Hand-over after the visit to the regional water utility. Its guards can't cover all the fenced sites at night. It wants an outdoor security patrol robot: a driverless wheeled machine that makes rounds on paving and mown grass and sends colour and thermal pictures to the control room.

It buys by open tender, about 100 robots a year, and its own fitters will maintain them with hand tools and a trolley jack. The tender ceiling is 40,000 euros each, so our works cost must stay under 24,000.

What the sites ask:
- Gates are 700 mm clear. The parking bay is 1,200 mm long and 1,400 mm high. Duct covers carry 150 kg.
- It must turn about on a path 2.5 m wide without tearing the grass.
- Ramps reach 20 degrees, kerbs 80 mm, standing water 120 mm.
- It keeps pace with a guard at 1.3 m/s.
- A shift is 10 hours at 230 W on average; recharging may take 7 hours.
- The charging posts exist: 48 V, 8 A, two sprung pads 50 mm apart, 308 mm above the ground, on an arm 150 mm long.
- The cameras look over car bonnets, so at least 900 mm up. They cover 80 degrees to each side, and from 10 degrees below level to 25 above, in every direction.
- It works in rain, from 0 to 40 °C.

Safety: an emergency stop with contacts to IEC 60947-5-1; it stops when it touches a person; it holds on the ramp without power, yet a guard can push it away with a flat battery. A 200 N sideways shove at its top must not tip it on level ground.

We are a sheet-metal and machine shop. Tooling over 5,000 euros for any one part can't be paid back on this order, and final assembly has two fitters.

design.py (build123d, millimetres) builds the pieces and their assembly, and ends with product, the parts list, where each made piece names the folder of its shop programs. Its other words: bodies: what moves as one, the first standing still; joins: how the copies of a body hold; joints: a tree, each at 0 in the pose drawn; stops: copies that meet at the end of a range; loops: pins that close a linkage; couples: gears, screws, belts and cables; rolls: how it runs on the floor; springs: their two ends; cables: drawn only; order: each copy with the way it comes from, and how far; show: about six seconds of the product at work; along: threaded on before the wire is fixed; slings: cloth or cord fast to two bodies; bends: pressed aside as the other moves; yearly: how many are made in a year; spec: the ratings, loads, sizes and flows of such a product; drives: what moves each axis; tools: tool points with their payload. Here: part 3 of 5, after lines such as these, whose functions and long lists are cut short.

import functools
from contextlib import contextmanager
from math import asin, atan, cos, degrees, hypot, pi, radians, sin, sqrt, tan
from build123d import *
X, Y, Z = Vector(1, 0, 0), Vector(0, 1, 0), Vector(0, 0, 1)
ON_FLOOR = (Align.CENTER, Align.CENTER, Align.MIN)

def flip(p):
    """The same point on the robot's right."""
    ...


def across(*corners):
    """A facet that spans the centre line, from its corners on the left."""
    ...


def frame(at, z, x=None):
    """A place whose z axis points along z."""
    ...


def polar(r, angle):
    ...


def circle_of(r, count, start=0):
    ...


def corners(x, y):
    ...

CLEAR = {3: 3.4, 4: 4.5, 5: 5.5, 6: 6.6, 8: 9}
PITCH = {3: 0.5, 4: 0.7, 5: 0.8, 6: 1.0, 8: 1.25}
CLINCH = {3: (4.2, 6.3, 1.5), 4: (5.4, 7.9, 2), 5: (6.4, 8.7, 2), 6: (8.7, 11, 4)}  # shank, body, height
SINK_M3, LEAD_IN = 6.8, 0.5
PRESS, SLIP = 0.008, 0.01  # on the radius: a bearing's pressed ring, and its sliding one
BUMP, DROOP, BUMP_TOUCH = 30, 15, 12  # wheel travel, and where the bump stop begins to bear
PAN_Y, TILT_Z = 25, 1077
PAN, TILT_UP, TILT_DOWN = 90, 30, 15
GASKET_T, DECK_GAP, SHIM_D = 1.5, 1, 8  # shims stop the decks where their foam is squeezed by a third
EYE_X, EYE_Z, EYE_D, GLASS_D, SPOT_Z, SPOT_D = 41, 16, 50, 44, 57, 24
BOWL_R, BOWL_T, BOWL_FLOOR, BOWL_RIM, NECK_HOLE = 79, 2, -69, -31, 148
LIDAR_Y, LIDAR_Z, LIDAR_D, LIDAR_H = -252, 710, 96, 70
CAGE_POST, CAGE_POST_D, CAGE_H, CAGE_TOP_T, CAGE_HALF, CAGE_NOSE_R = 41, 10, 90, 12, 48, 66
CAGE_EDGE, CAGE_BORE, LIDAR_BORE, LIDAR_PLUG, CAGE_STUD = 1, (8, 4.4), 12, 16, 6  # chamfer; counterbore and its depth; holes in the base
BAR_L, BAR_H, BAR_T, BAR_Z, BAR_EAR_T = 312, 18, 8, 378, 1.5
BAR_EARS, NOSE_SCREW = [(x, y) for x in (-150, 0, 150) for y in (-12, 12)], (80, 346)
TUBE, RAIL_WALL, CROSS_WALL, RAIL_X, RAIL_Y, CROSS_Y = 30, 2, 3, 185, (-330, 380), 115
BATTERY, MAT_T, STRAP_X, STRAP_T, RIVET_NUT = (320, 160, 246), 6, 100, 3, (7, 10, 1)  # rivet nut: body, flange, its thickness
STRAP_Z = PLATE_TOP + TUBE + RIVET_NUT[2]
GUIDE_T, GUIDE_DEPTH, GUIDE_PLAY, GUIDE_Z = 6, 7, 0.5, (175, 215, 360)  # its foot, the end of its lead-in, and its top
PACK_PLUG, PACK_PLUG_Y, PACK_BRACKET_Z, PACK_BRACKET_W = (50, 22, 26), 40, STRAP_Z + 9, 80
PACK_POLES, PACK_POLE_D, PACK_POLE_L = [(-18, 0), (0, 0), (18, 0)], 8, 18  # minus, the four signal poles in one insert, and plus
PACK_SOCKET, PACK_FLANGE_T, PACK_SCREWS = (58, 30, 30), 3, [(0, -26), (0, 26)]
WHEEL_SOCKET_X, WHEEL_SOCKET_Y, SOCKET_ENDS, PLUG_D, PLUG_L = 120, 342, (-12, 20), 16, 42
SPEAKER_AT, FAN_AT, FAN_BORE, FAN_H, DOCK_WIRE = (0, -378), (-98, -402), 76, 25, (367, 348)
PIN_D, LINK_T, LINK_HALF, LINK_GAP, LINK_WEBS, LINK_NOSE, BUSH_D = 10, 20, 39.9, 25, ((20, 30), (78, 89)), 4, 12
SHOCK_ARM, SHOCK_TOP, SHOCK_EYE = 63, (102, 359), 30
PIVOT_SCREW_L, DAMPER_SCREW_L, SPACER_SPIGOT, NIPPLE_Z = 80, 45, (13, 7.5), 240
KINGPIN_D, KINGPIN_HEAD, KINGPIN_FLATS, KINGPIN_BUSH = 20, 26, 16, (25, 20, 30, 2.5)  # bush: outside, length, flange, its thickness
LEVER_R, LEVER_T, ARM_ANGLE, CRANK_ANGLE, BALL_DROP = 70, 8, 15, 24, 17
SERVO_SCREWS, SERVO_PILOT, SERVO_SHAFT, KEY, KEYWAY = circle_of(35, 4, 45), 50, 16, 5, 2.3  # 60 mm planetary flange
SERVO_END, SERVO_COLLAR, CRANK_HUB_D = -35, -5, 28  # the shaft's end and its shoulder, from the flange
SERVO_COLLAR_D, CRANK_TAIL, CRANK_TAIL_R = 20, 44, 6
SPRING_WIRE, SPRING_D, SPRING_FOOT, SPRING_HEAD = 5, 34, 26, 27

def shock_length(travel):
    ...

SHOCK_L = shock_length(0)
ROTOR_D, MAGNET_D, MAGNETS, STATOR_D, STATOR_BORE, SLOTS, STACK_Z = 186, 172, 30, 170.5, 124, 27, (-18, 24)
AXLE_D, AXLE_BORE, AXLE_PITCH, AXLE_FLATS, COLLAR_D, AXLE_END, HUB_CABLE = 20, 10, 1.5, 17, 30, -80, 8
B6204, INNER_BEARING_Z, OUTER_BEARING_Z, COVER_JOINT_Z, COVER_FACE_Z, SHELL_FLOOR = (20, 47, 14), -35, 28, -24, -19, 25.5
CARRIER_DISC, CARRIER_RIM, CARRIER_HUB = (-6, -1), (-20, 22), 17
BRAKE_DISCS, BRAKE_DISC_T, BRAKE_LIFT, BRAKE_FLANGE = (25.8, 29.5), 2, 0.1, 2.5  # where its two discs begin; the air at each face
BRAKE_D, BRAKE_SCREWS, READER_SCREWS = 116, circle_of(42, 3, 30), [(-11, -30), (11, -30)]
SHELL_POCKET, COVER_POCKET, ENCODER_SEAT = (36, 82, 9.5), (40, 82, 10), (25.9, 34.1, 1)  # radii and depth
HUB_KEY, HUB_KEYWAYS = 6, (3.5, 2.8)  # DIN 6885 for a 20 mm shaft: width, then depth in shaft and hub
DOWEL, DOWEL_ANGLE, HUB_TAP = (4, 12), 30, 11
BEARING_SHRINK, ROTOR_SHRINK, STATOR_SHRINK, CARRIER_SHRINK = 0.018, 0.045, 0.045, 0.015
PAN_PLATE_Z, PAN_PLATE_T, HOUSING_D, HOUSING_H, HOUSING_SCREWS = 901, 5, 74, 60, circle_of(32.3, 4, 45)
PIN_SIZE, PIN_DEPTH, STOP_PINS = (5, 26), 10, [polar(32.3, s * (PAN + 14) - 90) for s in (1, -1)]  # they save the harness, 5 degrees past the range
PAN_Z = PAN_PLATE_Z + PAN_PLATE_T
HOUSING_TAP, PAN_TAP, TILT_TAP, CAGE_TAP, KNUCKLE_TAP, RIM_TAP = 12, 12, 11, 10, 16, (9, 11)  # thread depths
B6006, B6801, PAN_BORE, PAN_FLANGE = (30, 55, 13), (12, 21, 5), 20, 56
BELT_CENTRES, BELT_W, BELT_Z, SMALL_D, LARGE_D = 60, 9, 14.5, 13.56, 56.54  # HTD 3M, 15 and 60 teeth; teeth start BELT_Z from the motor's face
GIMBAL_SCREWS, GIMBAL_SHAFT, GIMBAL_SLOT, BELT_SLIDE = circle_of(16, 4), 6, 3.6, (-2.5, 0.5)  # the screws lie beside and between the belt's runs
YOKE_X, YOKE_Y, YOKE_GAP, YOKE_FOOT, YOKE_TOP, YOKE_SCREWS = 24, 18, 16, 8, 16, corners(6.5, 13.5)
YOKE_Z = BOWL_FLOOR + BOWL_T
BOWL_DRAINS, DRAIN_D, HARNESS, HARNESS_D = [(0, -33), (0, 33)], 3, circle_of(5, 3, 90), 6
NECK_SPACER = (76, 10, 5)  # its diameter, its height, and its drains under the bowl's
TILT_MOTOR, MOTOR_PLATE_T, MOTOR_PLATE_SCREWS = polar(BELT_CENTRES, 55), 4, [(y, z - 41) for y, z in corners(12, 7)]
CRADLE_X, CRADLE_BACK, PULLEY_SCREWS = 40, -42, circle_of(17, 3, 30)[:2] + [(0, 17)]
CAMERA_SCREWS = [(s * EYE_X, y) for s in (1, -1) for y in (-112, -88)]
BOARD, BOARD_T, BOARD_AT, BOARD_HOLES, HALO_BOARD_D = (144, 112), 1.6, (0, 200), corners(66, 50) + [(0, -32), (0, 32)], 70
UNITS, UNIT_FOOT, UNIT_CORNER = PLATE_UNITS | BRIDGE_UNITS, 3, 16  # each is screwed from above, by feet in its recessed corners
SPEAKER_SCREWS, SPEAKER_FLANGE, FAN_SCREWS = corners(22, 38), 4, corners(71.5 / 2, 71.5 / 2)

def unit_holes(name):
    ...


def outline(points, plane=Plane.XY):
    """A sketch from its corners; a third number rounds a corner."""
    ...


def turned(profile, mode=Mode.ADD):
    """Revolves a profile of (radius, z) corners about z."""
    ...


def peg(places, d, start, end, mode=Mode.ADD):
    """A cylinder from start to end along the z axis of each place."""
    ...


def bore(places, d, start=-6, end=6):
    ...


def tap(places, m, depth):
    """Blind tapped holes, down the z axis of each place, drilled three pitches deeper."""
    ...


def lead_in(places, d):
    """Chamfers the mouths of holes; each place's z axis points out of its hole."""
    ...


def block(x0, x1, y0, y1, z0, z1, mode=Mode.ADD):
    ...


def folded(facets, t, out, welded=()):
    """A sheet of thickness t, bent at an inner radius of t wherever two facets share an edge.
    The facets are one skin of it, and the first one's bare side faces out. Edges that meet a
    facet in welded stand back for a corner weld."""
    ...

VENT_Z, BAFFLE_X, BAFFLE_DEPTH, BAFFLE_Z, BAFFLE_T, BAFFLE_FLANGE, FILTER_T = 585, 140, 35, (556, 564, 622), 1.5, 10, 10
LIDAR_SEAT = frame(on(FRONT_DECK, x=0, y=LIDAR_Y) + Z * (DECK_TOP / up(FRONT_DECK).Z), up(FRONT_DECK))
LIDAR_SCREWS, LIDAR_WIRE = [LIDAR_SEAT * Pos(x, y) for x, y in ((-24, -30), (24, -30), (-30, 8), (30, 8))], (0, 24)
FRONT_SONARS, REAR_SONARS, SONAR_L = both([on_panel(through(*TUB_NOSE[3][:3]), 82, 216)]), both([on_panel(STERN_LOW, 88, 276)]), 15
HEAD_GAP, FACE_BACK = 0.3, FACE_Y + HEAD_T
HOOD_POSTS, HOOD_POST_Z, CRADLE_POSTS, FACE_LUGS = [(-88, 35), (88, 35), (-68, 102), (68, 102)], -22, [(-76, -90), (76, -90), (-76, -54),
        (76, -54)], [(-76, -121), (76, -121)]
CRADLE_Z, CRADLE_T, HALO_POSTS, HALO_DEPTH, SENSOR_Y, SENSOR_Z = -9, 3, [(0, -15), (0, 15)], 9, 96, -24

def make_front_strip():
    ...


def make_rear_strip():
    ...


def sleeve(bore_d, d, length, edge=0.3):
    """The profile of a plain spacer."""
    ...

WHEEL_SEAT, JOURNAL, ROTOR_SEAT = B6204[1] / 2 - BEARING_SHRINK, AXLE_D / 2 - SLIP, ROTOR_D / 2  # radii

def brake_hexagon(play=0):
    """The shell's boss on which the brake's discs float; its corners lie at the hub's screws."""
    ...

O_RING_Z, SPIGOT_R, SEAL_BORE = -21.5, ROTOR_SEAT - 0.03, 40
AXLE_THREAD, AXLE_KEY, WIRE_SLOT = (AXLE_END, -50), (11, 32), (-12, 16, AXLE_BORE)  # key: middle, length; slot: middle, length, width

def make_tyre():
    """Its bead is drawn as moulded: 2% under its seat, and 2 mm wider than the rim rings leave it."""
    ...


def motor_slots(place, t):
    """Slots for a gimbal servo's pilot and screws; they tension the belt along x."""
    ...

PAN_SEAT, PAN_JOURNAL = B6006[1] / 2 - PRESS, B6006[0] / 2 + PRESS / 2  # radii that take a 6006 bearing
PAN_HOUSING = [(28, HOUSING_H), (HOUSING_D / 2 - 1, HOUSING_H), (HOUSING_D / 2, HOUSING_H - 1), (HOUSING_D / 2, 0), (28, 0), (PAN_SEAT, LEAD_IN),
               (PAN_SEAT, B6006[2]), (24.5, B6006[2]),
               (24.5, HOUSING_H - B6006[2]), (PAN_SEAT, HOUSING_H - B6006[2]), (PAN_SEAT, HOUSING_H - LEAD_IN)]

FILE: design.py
def make_pan_housing():
    with BuildPart() as p:
        turned(PAN_HOUSING)
        tap([frame((x, y, 0), -Z) for x, y in HOUSING_SCREWS], 4, HOUSING_TAP)
        bore(STOP_PINS, PIN_SIZE[0], HOUSING_H - PIN_DEPTH - 1, HOUSING_H)
    return p.part


PAN_TOP, PAN_END, PAN_FLAT = TILT_Z + BOWL_FLOOR - NECK_SPACER[1] - PAN_Z, -27, (-27, -4, 14.5)
PAN_SHAFT = [(PAN_BORE / 2, PAN_TOP), (PAN_FLANGE / 2, PAN_TOP), (PAN_FLANGE / 2, PAN_TOP - 15), (24, PAN_TOP - 15), (24, HOUSING_H + 9),
             (18, HOUSING_H + 9), (18, HOUSING_H), (PAN_JOURNAL, HOUSING_H), (PAN_JOURNAL, PAN_END + 1), (14, PAN_END), (PAN_BORE / 2, PAN_END)]
PAN_PIN = frame((0, 0, HOUSING_H + 13), -Y)


def make_pan_shaft():
    with BuildPart() as p:
        turned(PAN_SHAFT)
        block(-20, -PAN_FLAT[2], -20, 20, *PAN_FLAT[:2], Mode.SUBTRACT)
        tap([(x, y, PAN_TOP) for x, y in YOKE_SCREWS], 4, PAN_TAP)
        bore([PAN_PIN], PIN_SIZE[0], 0, PAN_FLANGE / 2)
    return p.part


def make_neck_spacer():
    """Lifts the head over the roof's ridge. It is as wide as the bowl's floor, and so keeps rain off the roof lip's bore."""
    d, high, drain = NECK_SPACER
    low = BOWL_FLOOR - high
    with BuildPart() as p:
        peg([(0, 0)], d, low, BOWL_FLOOR)
        bore([(0, 0)], PAN_BORE, low - 1, BOWL_FLOOR + 1)
        bore(YOKE_SCREWS, CLEAR[4], low - 1, BOWL_FLOOR + 1)
        bore(BOWL_DRAINS, drain, low - 1, BOWL_FLOOR + 1)
    return p.part


def on_ball(r, z):
    return sqrt(r * r - z * z), z


def make_neck_bowl():
    inner, lean = BOWL_R - BOWL_T, (BOWL_R - BOWL_T) / BOWL_R
    rim = on_ball(BOWL_R, BOWL_RIM)
    with BuildPart() as p:
        with BuildSketch(Plane.XZ):
            with BuildLine():
                Polyline(on_ball(BOWL_R, BOWL_FLOOR), (PAN_BORE / 2, BOWL_FLOOR), (PAN_BORE / 2, YOKE_Z), on_ball(inner, YOKE_Z))
                ThreePointArc(on_ball(inner, YOKE_Z), on_ball(inner, -50), (rim[0] * lean, rim[1] * lean))
                Line((rim[0] * lean, rim[1] * lean), rim)
                ThreePointArc(rim, on_ball(BOWL_R, -50), on_ball(BOWL_R, BOWL_FLOOR))
            make_face()
        revolve(axis=Axis.Z)
        bore(YOKE_SCREWS, CLEAR[4], BOWL_FLOOR - 1, YOKE_Z + 1)
        bore(BOWL_DRAINS, DRAIN_D, BOWL_FLOOR - 1, YOKE_Z + 1)
    return p.part


YOKE = [(-YOKE_X, YOKE_Z), (YOKE_X, YOKE_Z), (YOKE_X, YOKE_TOP), (YOKE_GAP, YOKE_TOP), (YOKE_GAP, YOKE_Z + YOKE_FOOT, 5.5),
        (-YOKE_GAP, YOKE_Z + YOKE_FOOT, 5.5), (-YOKE_GAP, YOKE_TOP), (-YOKE_X, YOKE_TOP)]
TILT_SEAT, YOKE_MOUTHS = B6801[1] - 2 * PRESS, [frame((s * YOKE_X, 0, 0), X * s) for s in (1, -1)]


def make_yoke():
    with BuildPart() as p:
        extrude(outline(YOKE, Plane.XZ), YOKE_Y, both=True)
        bore([frame((0, 0, 0), X)], TILT_SEAT, -YOKE_X, YOKE_X)
        lead_in(YOKE_MOUTHS, TILT_SEAT)
        bore([frame((YOKE_X, y, z), X) for y, z in MOTOR_PLATE_SCREWS], CLEAR[4], -10, 1)
        bore([(0, 0)], PAN_BORE, YOKE_Z, YOKE_Z + YOKE_FOOT)
        bore(YOKE_SCREWS, CLEAR[4], YOKE_Z, YOKE_Z + YOKE_FOOT)
    return p.part


def tilted(y, z, angle):
    """Where a point of the head lies when it is tilted up by an angle."""
    p = Vector(0, y, z).rotate(Axis.X, -angle)
    return p.Y, p.Z


BUFFER_D, BUFFER_L, BUFFER_EAR = 16, 8, 14
TILT_BUFFERS = [tilted(-50, CRADLE_Z - BUFFER_D / 2, -TILT_DOWN), tilted(CRADLE_BACK + CRADLE_T + BUFFER_D / 2, 19, TILT_UP)]


def make_motor_plate():
    """Its two ears carry the rubber stops that the cradle's floor and wall meet at the ends of the tilt."""
    u, v = TILT_MOTOR
    with BuildPart() as p:
        with BuildSketch():
            add(outline([(-YOKE_Y, -53.5, 4), (YOKE_Y, -53.5, 4), (YOKE_Y, 2, 15), (u + 21, v - 21, 15), (u + 21, v + 21, 20), (u - 21, v + 21, 15),
                         (-16, 14, 15)]))
            for ear, root in zip(TILT_BUFFERS, ((0, -37), (0, 25))):
                SlotCenterPoint((Vector(ear) + Vector(root)) / 2, ear, BUFFER_EAR)
        extrude(amount=MOTOR_PLATE_T)
        bore([(0, 0)], 17)
        bore(MOTOR_PLATE_SCREWS + TILT_BUFFERS, 4)
        motor_slots(frame((u, v, 0), Z, (u, v, 0)), MOTOR_PLATE_T)
    return p.part


TILT_JOURNAL = B6801[0] / 2 - SLIP
TILT_SHAFT = [(0, CRADLE_X), (5.5, CRADLE_X), (TILT_JOURNAL, CRADLE_X - LEAD_IN), (TILT_JOURNAL, LEAD_IN - CRADLE_X), (5.5, -CRADLE_X),
              (0, -CRADLE_X)]
TILT_SPACER, TILT_SLEEVE = sleeve(12.1, 15, CRADLE_X - YOKE_X - 1), sleeve(12.1, 15, 2 * (YOKE_X + 1 - B6801[2]))


def make_tilt_shaft():
    with BuildPart() as p:
        turned(TILT_SHAFT)
        tap([frame((0, 0, s * CRADLE_X), Z * s) for s in (1, -1)], 5, TILT_TAP)
    return p.part


def make_tilt_spacer():
    with BuildPart() as p:
        turned(TILT_SPACER)
    return p.part


def make_tilt_sleeve():
    """Between the inner rings, so that the shaft's end screws don't load the balls."""
    with BuildPart() as p:
        turned(TILT_SLEEVE)
    return p.part


def make_cradle():
    """Hangs on the tilt shaft, and carries the cameras, the face and the head's base."""
    outer = CRADLE_X + CRADLE_T
    floor = across(Vector(83, -128, CRADLE_Z), Vector(83, CRADLE_BACK + CRADLE_T, CRADLE_Z))
    wall = [Vector(x, CRADLE_BACK + CRADLE_T, z) for x, z in ((-CRADLE_X, CRADLE_Z), (CRADLE_X, CRADLE_Z), (CRADLE_X, 26), (-CRADLE_X, 26))]
    cheek = [Vector(CRADLE_X, y, z) for y, z in ((wall[0].Y, 1), (wall[0].Y, 26), (14, 26), (23, 14), (23, 2), (12, -6.5), (-10, -6.5), (-20, 1))]
    with BuildPart() as p:
        add(folded([floor, wall, cheek, [flip(c) for c in cheek]], CRADLE_T, -Z))
        bore([frame((0, 0, 0), X)], CLEAR[5], -outer, outer)
        bore([frame((CRADLE_X, y, z), X) for y, z in PULLEY_SCREWS], CLEAR[4])
        bore([(x, y, CRADLE_Z) for x, y in CRADLE_POSTS + FACE_LUGS], CLEAR[4])
        bore([(x, y, CRADLE_Z) for x, y in CAMERA_SCREWS], CLEAR[3])
    return p.part


EYE_BEZEL = [(20.5, 4.5), (EYE_D / 2 - 1, 4.5), (EYE_D / 2, 3.5), (EYE_D / 2, 0), (GLASS_D / 2 + 0.1, 0), (GLASS_D / 2 + 0.1, 2), (19, 2), (19, 3)]
SPOT_BEZEL = [(9, 3.5), (SPOT_D / 2 - 0.5, 3.5), (SPOT_D / 2, 3), (SPOT_D / 2, 0), (8, 0), (8, 2.5)]
EYE_PINS, EYE_PIN = circle_of(22.3, 2, 90), (1.6, 1.5)  # holes for a pin spanner: diameter and depth


def make_eye_bezel():
    with BuildPart() as p:
        turned(EYE_BEZEL)
        bore([Pos(x, y, EYE_BEZEL[0][1]) for x, y in EYE_PINS], EYE_PIN[0], -EYE_PIN[1], 0)
    return p.part


def make_spot_bezel():
    with BuildPart() as p:
        turned(SPOT_BEZEL)
    return p.part


def make_ring_board():
    with BuildPart() as p:
        Cylinder(HALO_BOARD_D / 2, BOARD_T, align=ON_FLOOR)
        bore(HALO_POSTS, 3.2)
    return p.part


def make_controller_board():
    with BuildPart() as p:
        Box(*BOARD, BOARD_T, align=ON_FLOOR)
        bore(BOARD_HOLES, 3.2)
    return p.part


# ================================================================ Lidar cage

LIDAR_AT = Pos(0, LIDAR_Y, LIDAR_Z)
LIDAR_DOWELS, LIDAR_SCREW_Z = [(-38, -12), (38, -12)], -4


def cage_outline():
    """Square behind, round in front."""
    with BuildSketch() as sketch:
        Circle(CAGE_NOSE_R)
        Rectangle(2 * CAGE_HALF, CAGE_HALF, align=(Align.CENTER, Align.MIN))
        with Locations((0, CAGE_HALF)):
            Rectangle(2 * CAGE_HALF, 2 * CAGE_NOSE_R, align=(Align.CENTER, Align.MAX), mode=Mode.INTERSECT)
        fillet([v for v in sketch.vertices() if abs(v.X) > 1], 6)
    return sketch.sketch


def make_lidar_base():
    """A wedge that levels the lidar."""
    with BuildPart() as p:
        extrude(cage_outline(), -30)
        split(bisect_by=Plane(LIDAR_AT.inverse() * LIDAR_SEAT), keep=Keep.TOP)
        bore(corners(CAGE_POST, CAGE_POST), CAGE_STUD, -30, 0)
        bore([LIDAR_AT.inverse() * s for s in LIDAR_SCREWS], 4, -1, 30)
        bore(LIDAR_DOWELS, 4, -30, 0)
        bore([(0, 0)], CLEAR[6], -30, 0)
        bore([(0, 0)], LIDAR_BORE, -30, LIDAR_SCREW_Z)
        bore([LIDAR_WIRE], LIDAR_PLUG, -30, 0)
    return p.part


def make_cage_top():
    with BuildPart() as p:
        extrude(cage_outline(), CAGE_TOP_T)
        chamfer(p.edges().group_by(Axis.Z)[-1], CAGE_EDGE)
        bore(corners(CAGE_POST, CAGE_POST), CLEAR[4], 0, CAGE_TOP_T)
        bore(corners(CAGE_POST, CAGE_POST), CAGE_BORE[0], CAGE_TOP_T - CAGE_BORE[1], CAGE_TOP_T)
    return p.part


CAGE_PILLAR = [(0, CAGE_H), (CAGE_POST_D / 2 - 0.5, CAGE_H), (CAGE_POST_D / 2, CAGE_H - 0.5), (CAGE_POST_D / 2, 0), (2.3, 0), (2.3, -1.5),
               (CAGE_STUD / 2, -1.5), (CAGE_STUD / 2, -5.8), (2.4, -6.4), (0, -6.4)]


def make_cage_post():
    with BuildPart() as p:
        turned(CAGE_PILLAR)
        tap([(0, 0, CAGE_H)], 4, CAGE_TAP)
    return p.part


# ================================================================ Bought parts, to their catalogue sizes

CAP_HEAD = {3: (5.5, 2.5), 4: (7, 3), 5: (8.5, 4), 6: (10, 5), 8: (13, 6)}  # head, key
BUTTON_HEAD = {3: (5.7, 2), 4: (7.6, 2.5), 5: (9.5, 3), 6: (10.5, 4)}


def hexagon(flats, start, end, mode=Mode.ADD):
    with BuildSketch(Plane.XY.offset(start)) as sketch:
        RegularPolygon(flats / 2, 6, major_radius=False)
    extrude(sketch.sketch, end - start, mode=mode)


@functools.cache
def make_screw(standard, m, length):
    with BuildPart() as p:
        tip = [(m / 2, 0.12 * m - length), (0.38 * m, -length), (0, -length)]
        if standard == "ISO4762":
            head, key = CAP_HEAD[m]
            turned([(0, m), (head / 2 - 0.1 * m, m), (head / 2, 0.9 * m), (head / 2, 0), (m / 2, 0), *tip])
            hexagon(key, 0.45 * m, m, Mode.SUBTRACT)
        elif standard == "ISO7380":
            (head, key), high = BUTTON_HEAD[m], 0.55 * m
            turned([(0, high), (0.3 * head, high), (0.45 * head, 0.5 * high), (head / 2, 0.15 * high), (head / 2, 0), (m / 2, 0), *tip])
            hexagon(key, 0.35 * high, high, Mode.SUBTRACT)
        elif standard == "ISO10642":
            turned([(0, 0), (1.12 * m, 0), (m / 2, -0.62 * m), *tip])
            hexagon(BUTTON_HEAD[m][1], -0.4 * m, 0, Mode.SUBTRACT)
        else:
            turned([(0, 0), (m / 2, 0), *tip])
            if standard == "ISO4026":
                hexagon(m / 2, -0.5 * m, 0, Mode.SUBTRACT)
    return p.part


@functools.cache
def make_nut(m, flats, high, collar=0):
    with BuildPart() as p:
        hexagon(flats, 0, high)
        if collar:
            peg([(0, 0)], flats - 1, high, high + collar)
        bore([(0, 0)], m, 0, high + collar)
    return p.part

@functools.cache
def make_ring(bore_d, d, start, end, flange=0, flange_t=0):
    """Washers, inserts, bushes and seals; a flange lies beyond end."""
    with BuildPart() as p:
        peg([(0, 0)], d, start, end)
        if flange:
            peg([(0, 0)], flange, end, end + flange_t)
        if bore_d:
            bore([(0, 0)], bore_d, start, end + flange_t)
    return p.part


def make_clinch_nut(m):
    return make_ring(m, CLINCH[m][0], -0.9, 0, *CLINCH[m][1:])


def race(bearing):
    return bearing[0] + 0.32 * (bearing[1] - bearing[0])


def make_inner_ring(bearing):
    return make_ring(bearing[0], race(bearing), 0, bearing[2])


def make_outer_ring(bearing, flange=0):
    return make_ring(race(bearing) + 0.6, bearing[1], 0, bearing[2] - bool(flange), flange, bool(flange))


def make_circlip():
    with BuildPart() as p:
        with BuildSketch():
            with Locations((0.6, 0)):
                Circle(11.7)
            with Locations((-11.5, 0)):
                RectangleRounded(5, 10, 2)
            Circle(9.5, mode=Mode.SUBTRACT)
            Rectangle(20, 2.5, align=(Align.MAX, Align.CENTER), mode=Mode.SUBTRACT)
        extrude(amount=1.2)
    return p.part


def make_o_ring():
    with BuildPart() as p:
        Torus((183 + 1.5) / 2, 0.75)
    return p.part


@functools.cache
def make_shoulder_screw(length):
    with BuildPart() as p:
        turned([(0, 7), (7.5, 7), (8, 6.5), (8, 0), (4.98, 0), (4.98, -length), (4, -length), (4, -length - 12), (3, -length - 13),
                (0, -length - 13)])
        hexagon(5, 3, 7, Mode.SUBTRACT)
    return p.part


def make_grommet(bore_d, hole, wall):
    """Its flange lies on z = 0, and its lip snaps behind the wall; the waist is drawn as moulded."""
    r = hole / 2
    with BuildPart() as p:
        turned([(bore_d / 2, 1.5), (r + 2, 1.5), (r + 2, 0), (1.03 * r, 0), (1.03 * r, -wall), (r + 0.7, -wall), (r - 0.3, -wall - 1.5),
                (bore_d / 2, -wall - 1.5)])
    return p.part


def make_harness_bush():
    """Closes the pan shaft round the head's three cables, which twist below it."""
    with BuildPart() as p:
        add(make_ring(0, PAN_BORE + 1, -14, 0, 22, 1.5))
        bore(HARNESS, HARNESS_D, -14, 2)
    return p.part


def make_slot_liner():
    _, length, width = WIRE_SLOT
    with BuildPart() as p:
        with BuildSketch(Plane.YZ):
            SlotOverall(length + 0.2, width + 0.2, rotation=90)
            SlotOverall(length - 1.6, width - 1.6, rotation=90, mode=Mode.SUBTRACT)
        extrude(amount=5)
    return p.part


def make_rivet_nut():
    """As set, with its bulge behind the tube's wall."""
    (body, flange, t), wall = RIVET_NUT, -CROSS_WALL
    with BuildPart() as p:
        turned([(2.5, t), (flange / 2, t), (flange / 2, 0), (body / 2, 0), (body / 2, wall), (4.5, wall), (4.5, wall - 1.5), (body / 2, wall - 1.5),
                (body / 2, -12), (2.5, -12)])
    return p.part


def make_gland():
    with BuildPart() as p:
        turned([(5, -8), (8, -8), (8, 0), (7.6, 0), (7.6, 5.5), (10.6, 5.5), (10.6, 19), (7.6, 25), (5, 25)])
        hexagon(19, 0, 3.5)
        bore([(0, 0)], 10, -8, 25)
    return p.part


DAMPER_TOP, PISTON_Z = 104, 70
SHOCK_IN, SHOCK_OUT = SHOCK_L - shock_length(BUMP), shock_length(-DROOP) - SHOCK_L
PISTON_H, STOP_GAP = 8, SHOCK_L - shock_length(BUMP_TOUCH)


def make_damper_body():
    floor = PISTON_Z - PISTON_H - SHOCK_IN
    with BuildPart() as p:
        turned([(0, 7), (7, 7), (7, 18), (SPRING_D / 2 + 1, SPRING_FOOT - 4), (SPRING_D / 2 + 1, SPRING_FOOT), (11, SPRING_FOOT), (11, DAMPER_TOP),
                (4.05, DAMPER_TOP), (4.05, PISTON_Z + SHOCK_OUT), (8.05, PISTON_Z + SHOCK_OUT), (8.05, floor), (0, floor)])
        peg([frame((0, 0, 0), Y)], 18, -LINK_GAP + 0.15, LINK_GAP - 0.15)
        bore([frame((0, 0, 0), Y)], PIN_D + 0.05, -30, 30)
    return p.part


def make_damper_rod():
    """Its top eye floats 1 mm each way between the cheeks; the lower eye places the damper."""
    seat_z, half = SHOCK_L - SPRING_HEAD, SHOCK_EYE / 2
    with BuildPart() as p:
        turned([(0, PISTON_Z - PISTON_H), (8, PISTON_Z - PISTON_H), (8, PISTON_Z), (4, PISTON_Z), (4, seat_z), (SPRING_D / 2, seat_z), (SPRING_D / 2, seat_z + 3),
                (7, seat_z + 7), (7, SHOCK_L - 7), (0, SHOCK_L - 7)])
        peg([frame((0, 0, SHOCK_L), Y)], 18, -half, half)
        bore([frame((0, 0, SHOCK_L), Y)], PIN_D + 0.05, -30, 30)
    return p.part


def make_bump_stop():
    """Squeezed by a third at the end of travel, where it and the spring bear about 1600 N at the tyre."""
    with BuildPart() as p:
        turned([(4, DAMPER_TOP + STOP_GAP), (9, DAMPER_TOP + STOP_GAP), (10, SHOCK_L - SPRING_HEAD), (4, SHOCK_L - SPRING_HEAD)])
    return p.part


SPRING_L = SHOCK_L - SPRING_HEAD - SPRING_FOOT


def make_coil_spring():
    with BuildPart() as p:
        Cylinder(SPRING_D / 2, SPRING_L, align=ON_FLOOR)
        bore([(0, 0)], SPRING_D - 2 * SPRING_WIRE, 0, SPRING_L)
    return p.part


def make_ball_stud():
    with BuildPart() as p:
        Sphere(6.5)
        turned([(0, 4), (3.2, 4), (3.2, 8), (7, 8.5), (5, 12), (4, 12), (4, BALL_DROP + 7), (3.2, BALL_DROP + LEVER_T), (0, BALL_DROP + LEVER_T)])
        hexagon(12, 12, BALL_DROP)
    return p.part


def make_ball_socket():
    with BuildPart() as p:
        turned([(0, -9), (7, -9), (10, -6), (10, 3.5), (0, 3.5)])
        peg([frame((0, 0, 0), X)], 12, 8.5, 32)
        Sphere(6.53, mode=Mode.SUBTRACT)
        bore([frame((0, 0, 0), X)], 8, 14, 32)
    return p.part


TIE_L, TIE_NUT = 75, 10


def make_tie_rod():
    with BuildPart() as p:
        turned([(0, 0), (3, 0), (4, -1), (4, 1 - TIE_L), (3, -TIE_L), (0, -TIE_L)])
        hexagon(13, (-TIE_L - TIE_NUT) / 2, (TIE_NUT - TIE_L) / 2)
    return p.part


def make_steering_servo():
    with BuildPart() as p:
        with BuildSketch():
            RectangleRounded(60, 60, 4)
        extrude(amount=14)
        peg([(0, 0)], 58, 14, 66)
        with BuildSketch(Plane.XY.offset(66)):
            RectangleRounded(60, 60, 6)
        extrude(amount=104)
        peg([(0, 0)], 58, 170, 202)  # holding brake
        block(-20, 20, -40, -30, 140, 162)  # power and CAN sockets
        peg([(0, 0)], SERVO_PILOT, -3, 0)
        bore([(0, 0)], SERVO_COLLAR_D + 0.1, -3, 20)
        bore(SERVO_SCREWS, 5, 0, 12)
    return p.part


def make_steering_output():
    with BuildPart() as p:
        peg([(0, 0)], SERVO_COLLAR_D, SERVO_COLLAR, 19.9)
        peg([(0, 0)], SERVO_SHAFT - 0.02, SERVO_END, SERVO_COLLAR)
        block(SERVO_SHAFT / 2 - 3, SERVO_SHAFT / 2 + 2, -KEY / 2 + 0.02, KEY / 2 - 0.02, SERVO_END + 2.5, SERVO_COLLAR - 2.5)  # key 5 x 5 x 25
        bore([(0, 0)], 6, SERVO_END, SERVO_END + 14)
    return p.part


def make_stator():
    low, high = STACK_Z
    with BuildPart() as p:
        with BuildSketch(Plane.XY.offset(low)):
            Circle(STATOR_D / 2)
            with PolarLocations(STATOR_D / 2 - 9, SLOTS, 180 / SLOTS):
                Rectangle(20, 2.5, mode=Mode.SUBTRACT)
            Circle(STATOR_BORE / 2, mode=Mode.SUBTRACT)
        extrude(amount=high - low)
        with BuildSketch(Plane.XY.offset(low - 5)):  # the coils' ends
            with PolarLocations(73.5, SLOTS):
                Rectangle(13, 11)
        extrude(amount=high - low + 10)
    return p.part


def make_rotor():
    with BuildPart() as p:
        with BuildSketch(Plane.XY.offset(STACK_Z[0])):
            Circle(ROTOR_SEAT + ROTOR_SHRINK)
            Circle(MAGNET_D / 2, mode=Mode.SUBTRACT)
            with PolarLocations(MAGNET_D / 2, MAGNETS):
                Rectangle(6, 2, mode=Mode.SUBTRACT)
        extrude(amount=STACK_Z[1] - STACK_Z[0])
        with Locations(Rot(0, 0, DOWEL_ANGLE) * Pos(ROTOR_SEAT, 0, STACK_Z[1])):  # the notch for its pin
            Box(8, DOWEL[0] + 0.08, 12, mode=Mode.SUBTRACT)
    return p.part


def make_brake_body():
    """Magnet, armature, middle plate and pressure flange, with a disc on each side of the plate."""
    r, clear, top = BRAKE_D / 2, SHELL_POCKET[0] + 2, BRAKE_DISCS[-1] + BRAKE_DISC_T + BRAKE_LIFT + BRAKE_FLANGE
    with BuildPart() as p:
        turned([(CARRIER_HUB + 1, CARRIER_DISC[1]), (r, CARRIER_DISC[1]), (r, top), (clear, top), (clear, SHELL_FLOOR - 1.5),
                (CARRIER_HUB + 1, SHELL_FLOOR - 1.5)])
        for z in BRAKE_DISCS:
            bore([(0, 0)], BRAKE_D - 8, z - BRAKE_LIFT, z + BRAKE_DISC_T + BRAKE_LIFT)
        bore(BRAKE_SCREWS, 5, CARRIER_DISC[1], CARRIER_DISC[1] + 11)
    return p.part


def make_brake_disc():
    with BuildPart() as p:
        peg([(0, 0)], BRAKE_D - 10, 0, BRAKE_DISC_T)
        extrude(brake_hexagon(0.1), BRAKE_DISC_T, dir=Z, mode=Mode.SUBTRACT)
        chamfer(p.faces().sort_by(Axis.Z)[-1].inner_wires()[0].edges(), LEAD_IN)
    return p.part


def make_encoder_head():
    y = READER_SCREWS[0][1]
    with BuildPart() as p:
        block(-15, 15, y - 5, y + 5, CARRIER_DISC[0] - 3, CARRIER_DISC[0])
        block(-6, 6, y - 5, y + 5, COVER_FACE_Z - ENCODER_SEAT[2] + 2.6, CARRIER_DISC[0])
        bore(READER_SCREWS, CLEAR[3], CARRIER_DISC[0] - 3, CARRIER_DISC[0])
    return p.part


def make_key():
    with BuildPart() as p:
        with BuildSketch(Plane.YZ):
            SlotOverall(AXLE_KEY[1] - 0.1, HUB_KEY - 0.02, rotation=90)
        extrude(amount=HUB_KEY)
    return p.part


def make_gimbal_servo():
    """Its face is z = 0, and its shaft points to +z."""
    with BuildPart() as p:
        turned([(0, -50), (18, -50), (20, -48), (20, 0), (8, 0), (8, 2), (3.03, 2), (3.03, -12), (0, -12)])
        bore(GIMBAL_SCREWS, 3, -7, 0)
    return p.part


def make_gimbal_shaft():
    with BuildPart() as p:
        peg([(0, 0)], GIMBAL_SHAFT, -11.95, 27)
        block(2.5, 4, -4, 4, 5, 27, Mode.SUBTRACT)
    return p.part


def pulley_rim(d):
    return [(d / 2 + 2.2, BELT_Z - 1), (d / 2 + 2.2, BELT_Z), (d / 2, BELT_Z), (d / 2, BELT_Z + 11), (d / 2 + 2.2, BELT_Z + 11)]


def make_motor_pulley():
    """Its outer end has no flange, so that the slack belt slides on; the large pulley's two flanges guide the belt."""
    with BuildPart() as p:
        turned([(3.01, 6.5), (SMALL_D / 2 + 2.2, 6.5), *pulley_rim(SMALL_D)[1:4], (SMALL_D / 2 - 1, BELT_Z + 12), (3.01, BELT_Z + 12)])
        bore([frame((0, 0, 10), X)], 3, 0, 12)
    return p.part


def make_pan_pulley():
    with BuildPart() as p:
        turned([(15.01, 0), (18.5, 0), (18.5, 7), (23, 7), (23, BELT_Z - 1), *pulley_rim(LARGE_D), (LARGE_D / 2 + 2.2, BELT_Z + 12),
                (15.01, BELT_Z + 12)])
        bore([frame((0, 0, 10.2), -X)], 4, 0, 30)
    return p.part


MOTOR_FACE_X = YOKE_GAP - MOTOR_PLATE_T


def make_tilt_pulley():
    start, end = YOKE_X + 1 - MOTOR_FACE_X, CRADLE_X - MOTOR_FACE_X
    with BuildPart() as p:
        turned([(6.01, start), (7.4, start), (7.4, BELT_Z - 1), *pulley_rim(LARGE_D), (LARGE_D / 2 + 2.2, end), (6.01, end)])
        bore(PULLEY_SCREWS, 4, end - 10, end)
    return p.part


def make_belt():
    """Round the large pulley at the origin and the motor's along +x; its teeth are left off."""
    def loop(grow):
        a, b, lean = LARGE_D / 2 + grow, SMALL_D / 2 + grow, 90 - degrees(asin((LARGE_D - SMALL_D) / 2 / BELT_CENTRES))
        (x0, y0), (x1, y1) = polar(a, lean), polar(b, lean)
        x1 += BELT_CENTRES
        return Face(Wire([Edge.make_three_point_arc((x0, -y0), (-a, 0), (x0, y0)), Edge.make_line((x0, y0), (x1, y1)),
                          Edge.make_three_point_arc((x1, y1), (BELT_CENTRES + b, 0), (x1, -y1)), Edge.make_line((x1, -y1), (x0, -y0))]))
    with BuildPart() as p:
        extrude(Pos(0, 0, BELT_Z + 1) * loop(1.2), BELT_W, dir=Z)
        extrude(Pos(0, 0, BELT_Z + 1) * loop(0), BELT_W, dir=Z, mode=Mode.SUBTRACT)
    return p.part


def make_v_ring():
    """Drawn as moulded: it is stretched over the shaft, and its lip presses on the bearing."""
    with BuildPart() as p:
        turned([(17.5, 9), (22, 9), (22, 4), (20.5, 4), (25, 0), (24.5, -0.9), (17.5, 3.5)])
    return p.part


def make_kingpin_seal():
    """A V-ring on the kingpin's head, drawn as moulded; its lip presses on the steering arm and roofs the thrust face."""
    r = KINGPIN_HEAD / 2 - 0.5
    with BuildPart() as p:
        turned([(r, 7.5), (r + 4, 7.5), (r + 4, 3.5), (r + 2.5, 3.5), (r + 6, 0.2), (r + 5.5, -0.6), (r, 3)])
    return p.part


def make_grease_nipple():
    with BuildPart() as p:
        turned([(0, 10.5), (2, 10.5), (3.25, 8.5), (2.2, 6.5), (3, 3), (3, -5.5), (0, -5.5)])
        hexagon(7, 0, 3)
    return p.part


def camera(width, height, back):
    """It stands on z = 0 and looks to -y."""
    lens = frame((0, FACE_BACK + 1, EYE_Z - CRADLE_Z - CRADLE_T), Y)
    with BuildPart() as p:
        block(-width / 2, width / 2, -120, back, 0, height)
        peg([lens], 38, 0, 12)
        for d, depth in ((32, 1.5), (22, 3), (9, 4.5)):
            bore([lens], d, 0, depth)
        bore([(0, y) for _, y in CAMERA_SCREWS[:2]], 3, 0, 7)
    return p.part


def make_zoom_camera():
    return camera(50, 56, -44)


def make_thermal_camera():
    return camera(44, 44, -70)


def make_attitude_sensor():
    with BuildPart() as p:
        block(-19, 19, -9, 9, 0, 2)
        block(-9, 9, -9, 9, 0, 9)
        bore([(-14, 0), (14, 0)], CLEAR[3])
    return p.part


def make_lidar():
    with BuildPart() as p:
        r = LIDAR_D / 2
        turned([(0, 0), (r, 0), (r, 17), (r - 3, 17), (r - 3, LIDAR_H - 13), (r, LIDAR_H - 13), (r, LIDAR_H - 1.5), (r - 1.5, LIDAR_H), (0, LIDAR_H)])
        bore([(0, 0)], 6, 0, 10)
        bore(LIDAR_DOWELS, 4.1, 0, 6)
    return p.part


def make_antenna():
    with BuildPart() as p:
        Box(36, 23, 14, align=ON_FLOOR)
        fillet(p.edges().filter_by(Axis.X).group_by(Axis.Z)[-1], 4)
        peg([frame((0, -5, 9), X)], 6, -19, 19)  # its pivot screw
        for s in (1, -1):
            bore([frame((s * 19, -5, 9), X * s)], 2.5, -1.5, 0)
            bore([frame((s * 18, y, z), X * s) for y, z in ((6, 9), (0, 3))], 2, -1.5, 0)
        peg([(0, 0)], 12, -12, 0)
    return p.part


def make_light_bar():
    with BuildPart() as p:
        Box(BAR_L, BAR_H, BAR_T, align=ON_FLOOR)
        with GridLocations(BAR_L / 24, 0, 24, 1), Locations((0, 0, BAR_T - 2)):  # reflector cups
            Cone(3.5, 5.8, 2, align=ON_FLOOR, mode=Mode.SUBTRACT)
        peg(BAR_EARS, 7, 0, BAR_EAR_T)
        bore(BAR_EARS, CLEAR[3])
    return p.part


def make_amber_module():
    with BuildPart() as p:
        block(-20, 20, -5, 5, -4, 0)
    return p.part


def panel_device(head):
    """A 22 mm panel part: its head's profile above the panel, and a threaded barrel."""
    with BuildPart() as p:
        turned([*head, (11, 0), (11, -14), (10, -14), (10, -30), (0, -30)])
    return p.part


def make_stop_button():
    return panel_device([(0, 23), (11, 23), (15, 20), (15, 14), (12, 12), (12, 5), (14, 5), (14, 0)])


STUD_X, STUD_END = 15, -44


def make_isolator():
    """Its body lies behind the panel, with two booted M8 studs."""
    with BuildPart() as p:
        turned([(0, 20), (8, 20), (9, 12), (11, 12), (11, 0), (24, 0), (24, -30), (0, -30)])
        peg([(-STUD_X, 0), (STUD_X, 0)], 8, STUD_END, -30)
    return p.part


def make_release_button():
    """Only a key works it, and the key comes out only at rest."""
    with BuildPart() as p:
        add(panel_device([(0, 9), (9, 9), (10, 8), (10, 6), (14, 6), (14, 0)]))
        block(-1, 1, -4.5, 4.5, -10, 9, Mode.SUBTRACT)
    return p.part


def make_sonar():
    """Its head swivels in the bezel, and is set to look level."""
    with BuildPart() as p:
        turned([(0, 6), (7, 6), (11, 3), (14, 2), (14, 0), (11, 0), (11, -12), (5, -12), (5, -SONAR_L), (0, -SONAR_L)])
    return p.part


def make_release_socket():
    return panel_device([(0, 7), (11, 7), (12, 3), (14, 3), (14, 0)])


def make_dock_camera():
    return panel_device([(0, 7), (5, 6), (7, 4), (12, 4), (14, 2), (14, 0)])


def make_wheel_socket():
    low, high = SOCKET_ENDS
    with BuildPart() as p:
        turned([(0, high), (7, high), (7, 0), (8, 0), (8, low), (6, low), (6, low + 9), (0, low + 9)])
        hexagon(19, 0, 3.5)
    return p.part


def make_wheel_plug():
    """Slim enough to pass the knuckle's socket and the axle's nut, so that a motor is changed with its plug on."""
    with BuildPart() as p:
        turned([(0, 8), (6, 8), (6, 0), (PLUG_D / 2, 0), (PLUG_D / 2, 12 - PLUG_L), (5, -PLUG_L), (0, -PLUG_L)])
    return p.part


def make_charge_socket():
    return panel_device([(0, 9), (13, 9), (14, 3), (16, 3), (16, 0)])


def make_battery():
    top, half = BATTERY[2], GUIDE_T / 2 + GUIDE_PLAY
    groove = [(half, 0), (half, top - 25), (half + 12, top)]
    with BuildPart() as p:
        with BuildSketch():
            RectangleRounded(*BATTERY[:2], 8)
        extrude(amount=top)
        with Locations((0, PACK_PLUG_Y, top)):  # its plug, off centre so that the pack goes in one way round only
            Box(*PACK_PLUG, align=ON_FLOOR)
        chamfer(p.edges().group_by(Axis.Z)[-1], 2)
        bore([(x, PACK_PLUG_Y, top + PACK_PLUG[2]) for x, _ in PACK_POLES], PACK_POLE_D, -PACK_POLE_L, 0)
        for s in (1, -1):  # recessed grips, and flared grooves for the guides
            block(s * (BATTERY[0] / 2 - 25), s * BATTERY[0] / 2, -55, 55, top - 60, top - 25, Mode.SUBTRACT)
            extrude(outline(groove + [(-x, z) for x, z in groove[::-1]], Plane.XZ.offset(-s * BATTERY[1] / 2)), GUIDE_DEPTH + GUIDE_PLAY, dir=Y * -s,
                    mode=Mode.SUBTRACT)
    return p.part


def make_battery_socket():
    """Its insert floats in the shroud; the pack's plug enters from below, and takes its pins."""
    (length, width, _), depth = PACK_SOCKET, STRAP_Z + PACK_PLUG[2] + 0.5 - PACK_BRACKET_Z
    with BuildPart() as p:
        Box(*PACK_SOCKET, align=ON_FLOOR)
        Box(length, width + 38, PACK_FLANGE_T, align=ON_FLOOR)
        Box(PACK_PLUG[0] + 0.4, PACK_PLUG[1] + 0.4, depth, align=ON_FLOOR, mode=Mode.SUBTRACT)
        peg(PACK_POLES, PACK_POLE_D, depth - 14, depth)
        bore(PACK_SCREWS, CLEAR[4])
    return p.part


@functools.cache
def make_unit(name):
    (length, width, height), _, fins = UNITS[name]
    with BuildPart() as p:
        Box(length, width, height, align=ON_FLOOR)
        if fins:
            with Locations((0, 0, height)), GridLocations(10, 0, int(length // 10) - 1, 1):
                Box(6, width, 16, mode=Mode.SUBTRACT)
        block(-length / 2 + 6, length / 2 - 6, -width / 2 - 6, -width / 2, 6, 18)  # its row of keyed sockets
        with Locations(*[(x, y, UNIT_FOOT) for x, y in unit_holes(name)]):
            Box(UNIT_CORNER, UNIT_CORNER, height, align=ON_FLOOR, mode=Mode.SUBTRACT)
        bore(unit_holes(name), CLEAR[4], 0, UNIT_FOOT)
    return p.part


def make_vent_filter():
    with BuildPart() as p:
        Box(2 * BAFFLE_X + 1, BAFFLE_DEPTH + 1, FILTER_T, align=ON_FLOOR)
    return p.part


def make_speaker():
    with BuildPart() as p:
        turned([(0, 14), (37, 2), (37, 0), (50, 0), (50, SPEAKER_FLANGE), (39, SPEAKER_FLANGE), (26, 28), (26, 46), (0, 46)])
        bore(SPEAKER_SCREWS, CLEAR[4])
    return p.part


def make_fan():
    with BuildPart() as p:
        with BuildSketch():
            RectangleRounded(80, 80, 4)
            Circle(FAN_BORE / 2, mode=Mode.SUBTRACT)
            Circle(15)
            with PolarLocations(26, 7):
                Rectangle(26, 2, rotation=15)
        extrude(amount=FAN_H)
        with BuildSketch(Plane.XY.offset(FAN_H)):  # finger guard
            for r in (39, 32, 25, 18):
                Circle(r)
                Circle(r - 2, mode=Mode.SUBTRACT)
            Circle(11)
            with PolarLocations(0, 2, 45, 180):
                Rectangle(77, 2)
        extrude(amount=1.5)
        bore(FAN_SCREWS, CLEAR[4], 0, FAN_H)
    return p.part


# ================================================================ Pieces

BLACK, GLOSS, GREY, DARK = "black paint", "#0c0c0e paint", "#6f7476 paint", "#1c1c1e paint"
AL, SHEET_AL, STEEL = "aluminium 6061-T6", "aluminium 5052-H32", "mild steel S235"
PIECES, MAKERS = {}, {}


def made(material, finish, *names):
    for name in names:
        folder = name.lower().replace(" ", "_")
        PIECES[name], MAKERS[name] = {"folder": folder, "material": material, "finish": finish}, globals()["make_" + folder]


def bought(name, what, maker, finish=None, grams=None, **words):
    PIECES[name] = {"bought": what, **({"finish": finish} if finish else {}), **({"grams": grams} if grams else {}), **words}
    MAKERS[name] = maker
    return name


def thread(d, start, end, male=False, pitch=None):
    return {"male": male, "d": d, "pitch": pitch or PITCH[d], "from": list(start), "to": list(end)}


def tapped(points, m, start, end):
    return [thread(m, (x, y, start), (x, y, end)) for x, y in points]


def screw(standard, m, length):
    kind = {"ISO4762": "Cap screw", "ISO7380": "Button screw", "ISO10642": "Countersunk screw", "ISO4026": "Set screw"}[standard]
    return bought(f"{kind} M{m}x{length}", f"{standard} M{m}x{length}", functools.partial(make_screw, standard, m, length),
                  "blackened steel" if (standard, length) == ("ISO7380", 8) else "stainless steel", material="stainless steel 304")


def ring(*sizes):
    return functools.partial(make_ring, *sizes)


made(SHEET_AL, GREY, "Left flank", "Right flank", "Left shoulder", "Right shoulder", "Shell nose", "Shell tail", "Vent baffle", "Front collar",
     "Rear collar", "Front sill", "Rear sill")
made(SHEET_AL, GLOSS, "Front deck", "Rear deck", "Mast front", "Mast back", "Front roof", "Rear roof", "Neck bowl")
made(SHEET_AL, GLOSS, "Left tub side", "Right tub side", "Tub nose", "Tub tail", "Left nose gusset", "Right nose gusset", "Left tail gusset",
     "Right tail gusset")
made("steel DC01", GLOSS, "Tub ledge", "Pivot guard")
made(STEEL, BLACK, "Main plate", "Battery well", "Bulkhead", "Front wall", "Rear wall", "Axle end", "Servo shelf", "Cheek", "Cheek gusset",
     "Pivot tube", "Rail", "Cross tube", "Battery guide", "Socket bracket", "Bumper hanger", "Nose lug", "Guard bracket", "Front bumper", "Rear bumper",
     "Front arm", "Rear arm")
made(STEEL, "zinc steel", "Battery strap", "Motor plate", "Head weight")
made(STEEL, "blackened steel", "Steering arm", "Crank")
made("structural steel S355", "blackened steel", "Crank hub")
made("structural steel S355", BLACK, "Mast post", "Post foot", "Pan plate")
made(AL, DARK, "Link", "Knuckle", "Wheel shell", "Wheel cover", "Hub cap", "Lidar base", "Cage top", "Cage post", "Yoke", "Neck spacer")
made(AL, "aluminium", "Stator carrier", "Pan housing", "Tilt spacer", "Tilt sleeve", "Pivot spacer", "Eye bezel", "Spot bezel")
made(SHEET_AL, "aluminium", "Rim ring", "Bridge", "Bridge rib", "Cradle")
made("alloy steel 42CrMo4", "blackened steel", "Axle", "Kingpin")
made("stainless steel 303", "stainless steel", "Pan shaft", "Tilt shaft")
made("resin", "#66696c paint", "Hood")
made("resin", DARK, "Head base", "Contact holder")
made("ASA", GLOSS, "Head face")
made("acrylic", "#f5a623 plastic", "Front lens", "Rear lens")
made("acrylic", "#6f9bff plastic", "Light ring")
made("brass C360", "nickel", "Contact")
made("rubber EPDM", "black rubber", "Servo collar", "Neck boot")
made("foam", "black rubber", "Battery mat", "Front gasket", "Rear gasket")  # soft closed-cell sponge
made("FR4", "green", "Controller board", "Ring board")
PIECES["Axle"]["threads"] = [thread(AXLE_D, (0, 0, AXLE_THREAD[0]), (0, 0, AXLE_THREAD[1]), True, AXLE_PITCH)]
PIECES["Cage post"]["threads"] = [thread(CAGE_STUD, (0, 0, CAGE_PILLAR[5][1]), (0, 0, CAGE_PILLAR[-1][1]), True),
                                  thread(4, (0, 0, CAGE_H), (0, 0, CAGE_H - CAGE_TAP))]
PIECES["Lidar base"]["threads"] = [thread(CAGE_STUD, (x, y, 0), (x, y, CAGE_PILLAR[-1][1])) for x, y in corners(CAGE_POST, CAGE_POST)]

for m in CLINCH:
    bought(f"Clinch nut M{m}", f"CLINCH M{m}", functools.partial(make_clinch_nut, m))
for m, long in ((3, 6), (4, 8)):
    bought(f"Insert M{m}", f"INSERT M{m}x{long}", ring(m, m + 1, -long, 0))
bought("Lock nut M8", "ISO7040 M8", functools.partial(make_nut, 8, 13, 6.8, 2.4))
bought("Thin nut M8", "ISO4035 M8", functools.partial(make_nut, 8, 13, 4))
bought("Nut M6", "ISO4032 M6", functools.partial(make_nut, 6, 10, 5.2))
bought("Thin nut M6", "ISO4035 M6", functools.partial(make_nut, 6, 10, 3.2))
bought("Axle nut", "ISO10511 M20x1.5", functools.partial(make_nut, 20, 30, 18, 6))
bought("Gland nut", "gland lock nut M16 x 1.5", functools.partial(make_nut, 16, 22, 5), "black plastic", 2,
       threads=[thread(16, (0, 0, 0), (0, 0, 5), pitch=1.5)])
bought("Rivet nut", "blind rivet nut M5, flat head", make_rivet_nut, "zinc steel", 2, set=True, threads=[thread(5, (0, 0, -5), (0, 0, -12))])
bought("Antenna nut", "ISO4035 M12x1", functools.partial(make_nut, 12, 18, 6))
bought("Panel nut", "panel nut M22 x 1", functools.partial(make_nut, 22, 27, 4), "black plastic", 3,
       threads=[thread(22, (0, 0, 0), (0, 0, 4), pitch=1)])
bought("Washer M8", "ISO7089 M8", ring(8.4, 16, 0, 1.6))
bought("Deck shim", "shim washer DIN 988 4 x 8 x 1", ring(4, SHIM_D, 0, DECK_GAP), "stainless steel", 0.3)
bought("Cable lug", "ring cable lug M6", ring(6.4, 12, 0, 1), "copper", 0.8, material="copper")
bought("Stop pin", "hardened dowel pin 5 x 26, 0.025 oversize", ring(0, PIN_SIZE[0] + 0.025, 0, PIN_SIZE[1]), "steel", 4,
       material="bearing steel 100Cr6")
bought("Crank washer", "hardened shaft end washer 6.4 x 24 x 4", ring(6.4, 24, 0, 4), "zinc steel", 13)
bought("Standoff", "STANDOFF M3x10", ring(3, 4.2, 0, 10))
bought("Dowel", "ISO2338 4x12", ring(0, DOWEL[0], 0, DOWEL[1]))
bought("Spring pin", "slotted spring pin ISO 8752 4 x 12", ring(2.4, DOWEL[0] + 0.04, 0, DOWEL[1]), "blackened steel", 0.7, material="spring steel")
bought("Rotor pin", "hardened dowel pin 4 x 12, 0.025 oversize", ring(0, DOWEL[0] + 0.025, 0, DOWEL[1]), "steel", 1.2, material="bearing steel 100Cr6")
bought("Gland", "GLAND M16", make_gland, "black plastic")
bought("Circlip", "circlip DIN 471 20 x 1.2", make_circlip, "blackened steel", 1.3, material="spring steel", flexible=True)
for name, long in (("Pivot screw", PIVOT_SCREW_L), ("Damper screw", DAMPER_SCREW_L)):
    bought(name, f"shoulder screw ISO 7379 10 x {long} M8, 12.9", functools.partial(make_shoulder_screw, long), "zinc steel", round(0.62 * long + 14),
           threads=[thread(8, (0, 0, -long), (0, 0, -long - 13), True)])
bought("Link bush", "flanged polymer plain bush 10 x 12 x 12", ring(PIN_D + 0.04, BUSH_D + 0.08, -12, 0, 18, 1), "dark grey plastic", 1,
       material="acetal (POM)")
bought("Kingpin bush", "flanged bronze plain bush 20 x 25 x 20, with grease grooves",
       ring(KINGPIN_D + 0.02, KINGPIN_BUSH[0] + 0.05, -KINGPIN_BUSH[1], 0, *KINGPIN_BUSH[2:]), "bronze", 32, material="phosphor bronze")
bought("Kingpin seal", "V-ring seal VA-25", make_kingpin_seal, "black rubber", 2, material="rubber NBR")
bought("Grease nipple", "grease nipple DIN 71412 A M6", make_grease_nipple, "zinc steel", 3, threads=[thread(6, (0, 0, 0), (0, 0, -5.5), True)])
for name, what, sizes, flange in (("Wheel bearing", "ball bearing 6204-2RS C4 20 x 47 x 14", B6204, 0),
                                  ("Pan bearing", "ball bearing 6006-2RS 30 x 55 x 13", B6006, 0),
                                  ("Tilt bearing", "flanged ball bearing F6801-2RS 12 x 21 x 5", B6801, 23)):
    bought(name + " inner", what, functools.partial(make_inner_ring, sizes), "steel", material="bearing steel 100Cr6")
    bought(name + " outer", what, functools.partial(make_outer_ring, sizes, flange), "steel", material="bearing steel 100Cr6")
COIL_OVER = "coil-over damper 178 mm, stroke 27, spring 31 N/mm of 127 free length, squeezed 11 at ride height, 90 Shore A bump stop"
bought("Damper body", COIL_OVER, make_damper_body, "blackened steel", 190)
bought("Damper rod", COIL_OVER, make_damper_rod, "steel", 90)
bought("Bump stop", COIL_OVER, make_bump_stop, "black rubber", 9, material="TPU")
bought("Coil spring", COIL_OVER, make_coil_spring, "#1c1c1e paint", 190, material="spring steel")
BALL_JOINT = "booted ball joint rod end M8, type SQ8-RS"
bought("Ball stud", BALL_JOINT, make_ball_stud, "zinc steel", 22, threads=[thread(8, (0, 0, BALL_DROP), (0, 0, BALL_DROP + LEVER_T), True)])
bought("Ball socket", BALL_JOINT, make_ball_socket, "zinc steel", 32, threads=[thread(8, (32, 0, 0), (14, 0, 0))])
# Turning it sets the toe. Its inner thread, nut and rod end are left-handed, but drawn like the outer ones
bought("Tie rod", "turnbuckle link M8 x 75", make_tie_rod, "zinc steel", 31,
       threads=[thread(8, (0, 0, z), (0, 0, z + (TIE_NUT - TIE_L) / 2), True) for z in (0, (-TIE_L - TIE_NUT) / 2)])
# One wheel at a 100 mm step asks 65 N m of the crank, and one braked wheel at full lock 55; the motor gives 1.9 x 50 x 0.9 = 85, and its brake holds 75
SERVO = ("steering servo 48 V 200 W, 0.64 N m rated, 1.9 N m peak, with 1.5 N m spring-applied brake 24 V 7 W, "
         "50:1 planetary gearbox for 100 N m peak, absolute encoder, driver with safe torque off, and shaft seal")
bought("Steering servo", SERVO, make_steering_servo, DARK, 2300, threads=tapped(SERVO_SCREWS, 5, 0, 12))
bought("Steering output", SERVO, make_steering_output, "steel", 110, threads=tapped([(0, 0)], 6, SERVO_END, SERVO_END + 14))
# On 25 degrees the downhill wheels carry nearly all, and each needs 28 to 35 N m as the grip falls; a 100 mm step asks 67 N m of each rear wheel
MOTOR = "frameless outer-rotor motor 48 V 350 W, 27 slots, 30 magnets, 42 mm stack, 35 N m at 10 A rated, 70 N m at 20 A peak"
bought("Stator", MOTOR, make_stator, "copper", 2820)
bought("Rotor", MOTOR, make_rotor, "steel", 1190)
# Parked on 25 degrees, each downhill brake holds 30 N m, half of what it can; the tyres skid first, and a full stop doesn't lift the other axle
BRAKE = "spring-applied two-disc brake 24 V 5 W, 60 N m on four faces, with an economiser that pulls in at 20 W"
bought("Brake body", BRAKE, make_brake_body, "zinc steel", 1470, threads=tapped(BRAKE_SCREWS, 5, CARRIER_DISC[1], CARRIER_DISC[1] + 11))
bought("Brake disc", BRAKE, make_brake_disc, "dark grey plastic", 45)
bought("Encoder head", "magnetic encoder read head 5 V, 1024 lines with commutation tracks", make_encoder_head, "black plastic", 6)
bought("Encoder ring", "multipole magnet ring 52 x 68 x 2", ring(52, 68, 0, 2), "dark grey plastic", 11)
bought("Key", "parallel key DIN 6885 A 6 x 6 x 32", make_key, "steel", 9)
bought("Lip seal", "shaft lip seal 30 x 40 x 4", ring(COLLAR_D - 0.6, SEAL_BORE + 0.3, 0, 4), "black rubber", 4, material="rubber NBR")
bought("Axle seal", "rubber sealing bush for an 8 mm cable in a 10 mm bore", ring(HUB_CABLE, AXLE_BORE + 0.4, -12, 0, 14, 2), "black rubber", 1,
       material="rubber EPDM")
bought("Cover seal", "ORING 183x1.5", make_o_ring)
bought("Tyre", "airless honeycomb tyre 12 inch, 305 x 70 on a 204 rim", make_tyre, "black rubber", 1900, material="rubber NR")
GIMBAL = "brushless gimbal servo 24 V 30 W, 0.5 N m rated, 1.2 N m peak, with absolute encoder and CAN driver"
bought("Gimbal servo", GIMBAL, make_gimbal_servo, DARK, 230, threads=tapped(GIMBAL_SCREWS, 3, 0, -7))
bought("Gimbal shaft", GIMBAL, make_gimbal_shaft, "steel", 8)
bought("Motor pulley", "toothed pulley HTD 3M, 15 teeth, bore 6, one flange", make_motor_pulley, "aluminium", 9, threads=[thread(3, (3, 0, 10), (9, 0, 10))])
bought("Pan pulley", "toothed pulley HTD 3M, 60 teeth, bore 30", make_pan_pulley, "aluminium", 90,
       threads=[thread(4, (-15, 0, 10.2), (-23, 0, 10.2))])
bought("Tilt pulley", "toothed pulley HTD 3M, 60 teeth, bore 12", make_tilt_pulley, "aluminium", 85,
       threads=tapped(PULLEY_SCREWS, 4, CRADLE_X - MOTOR_FACE_X, CRADLE_X - MOTOR_FACE_X - 10))
bought("Belt", "toothed belt HTD 240-3M-9", make_belt, "black rubber", 6, material="rubber CR")
bought("V ring", "V-ring seal VA-38", make_v_ring, "black rubber", 4, material="rubber NBR")
bought("Zoom camera", "low-light 20x zoom camera block 12 V 5 W, Ethernet", make_zoom_camera, DARK, 270,
       threads=tapped([(0, y) for _, y in CAMERA_SCREWS[:2]], 3, 0, 7))
bought("Thermal camera", "thermal camera core 12 V 2 W with lens, Ethernet", make_thermal_camera, DARK, 140,
       threads=tapped([(0, y) for _, y in CAMERA_SCREWS[:2]], 3, 0, 7))
bought("Glass window", "tempered glass window 44 x 2", ring(0, GLASS_D, 0, 2), "clear", 8, material="glass")
bought("Germanium window", "coated germanium window 44 x 2", ring(0, GLASS_D, 0, 2), "#3a3d42 plastic", 16, material="glass")
bought("White lamp", "white LED lamp 12 V 3 W, 18 mm barrel", ring(0, 18.2, -28, 0), "white plastic", 20)
bought("Attitude sensor", "6-axis attitude sensor 12 V 0.3 W, CAN", make_attitude_sensor, "black plastic", 12)
LIDAR = "16-beam 3D lidar 12 V 9 W, Ethernet"
bought("Lidar", LIDAR, make_lidar, "aluminium", 760, threads=tapped([(0, 0)], 6, 0, 10))

bought("Lidar window", LIDAR, ring(LIDAR_D - 6, LIDAR_D - 1, 17, LIDAR_H - 13), "#101c38 plastic", 40)
bought("Antenna", "low-profile 5G, Wi-Fi and GNSS antenna, M12 stud", make_antenna, "black plastic", 35,
       threads=[thread(12, (0, 0, 0), (0, 0, -12), True, 1)])
bought("Light bar", "sealed LED light bar 12 V 12 W, white", make_light_bar, "white plastic", 140)
bought("Amber module", "potted amber LED module 12 V 0.7 W", make_amber_module, "#f5a623 plastic", 4)
BARREL = [thread(22, (0, 0, 0), (0, 0, -14), True, 1)]
bought("Stop button", "emergency stop button 22 mm, two NC contacts 24 V 3 A, IP65", make_stop_button, "red plastic", 35, threads=BARREL)
bought("Isolator", "battery isolator key switch 60 V 100 A, 22 mm barrel, booted M8 studs, IP67", make_isolator, "black plastic", 130,
       threads=[thread(22, (0, 0, 12), (0, 0, 0), True, 1)])
bought("Release button", "key-operated spring-return switch 22 mm, two NO contacts 24 V 6 A and a positively driven NC contact, IP67", make_release_button,
       "black plastic", 60, threads=BARREL)
bought("Sonar", "ultrasonic range sensor 24 V 1 W, 0.1 to 3 m, 120 x 60 degrees, swivel head, slow and stop outputs, 22 mm barrel, IP67", make_sonar,
       "black plastic", 30, threads=[thread(22, (0, 0, 0), (0, 0, -12), True, 1)])
bought("Release socket", "capped two-pole socket 24 V 5 A, 22 mm, IP67", make_release_socket, "black plastic", 20, threads=BARREL)
bought("Dock camera", "wide-angle USB camera 5 V 1 W, 22 mm barrel, IP67", make_dock_camera, "black plastic", 30, threads=BARREL)
bought("Wheel socket", "hybrid bulkhead socket M16, 3 x 20 A and 10 signal poles, IP67", make_wheel_socket, "black plastic", 22,
       threads=[thread(16, (0, 0, 0), (0, 0, SOCKET_ENDS[0]), True, 1.5), thread(12, (0, 0, SOCKET_ENDS[0]), (0, 0, SOCKET_ENDS[0] + 9), pitch=1)])
bought("Wheel plug", "keyed hybrid plug, 16 across, 3 x 20 A and 10 signal poles, IP67", make_wheel_plug, "black plastic", 28,
       threads=[thread(12, (0, 0, 8), (0, 0, 0), True, 1)])
bought("Charge socket", "capped charging socket 60 V 15 A, 22 mm, IP67", make_charge_socket, "black plastic", 30, threads=BARREL)
bought("Front strip", "safety edge switch strip 24 V, 620 long", make_front_strip, "black rubber", 110, material="rubber EPDM")
bought("Rear strip", "safety edge switch strip 24 V, 520 long", make_rear_strip, "black rubber", 90, material="rubber EPDM")
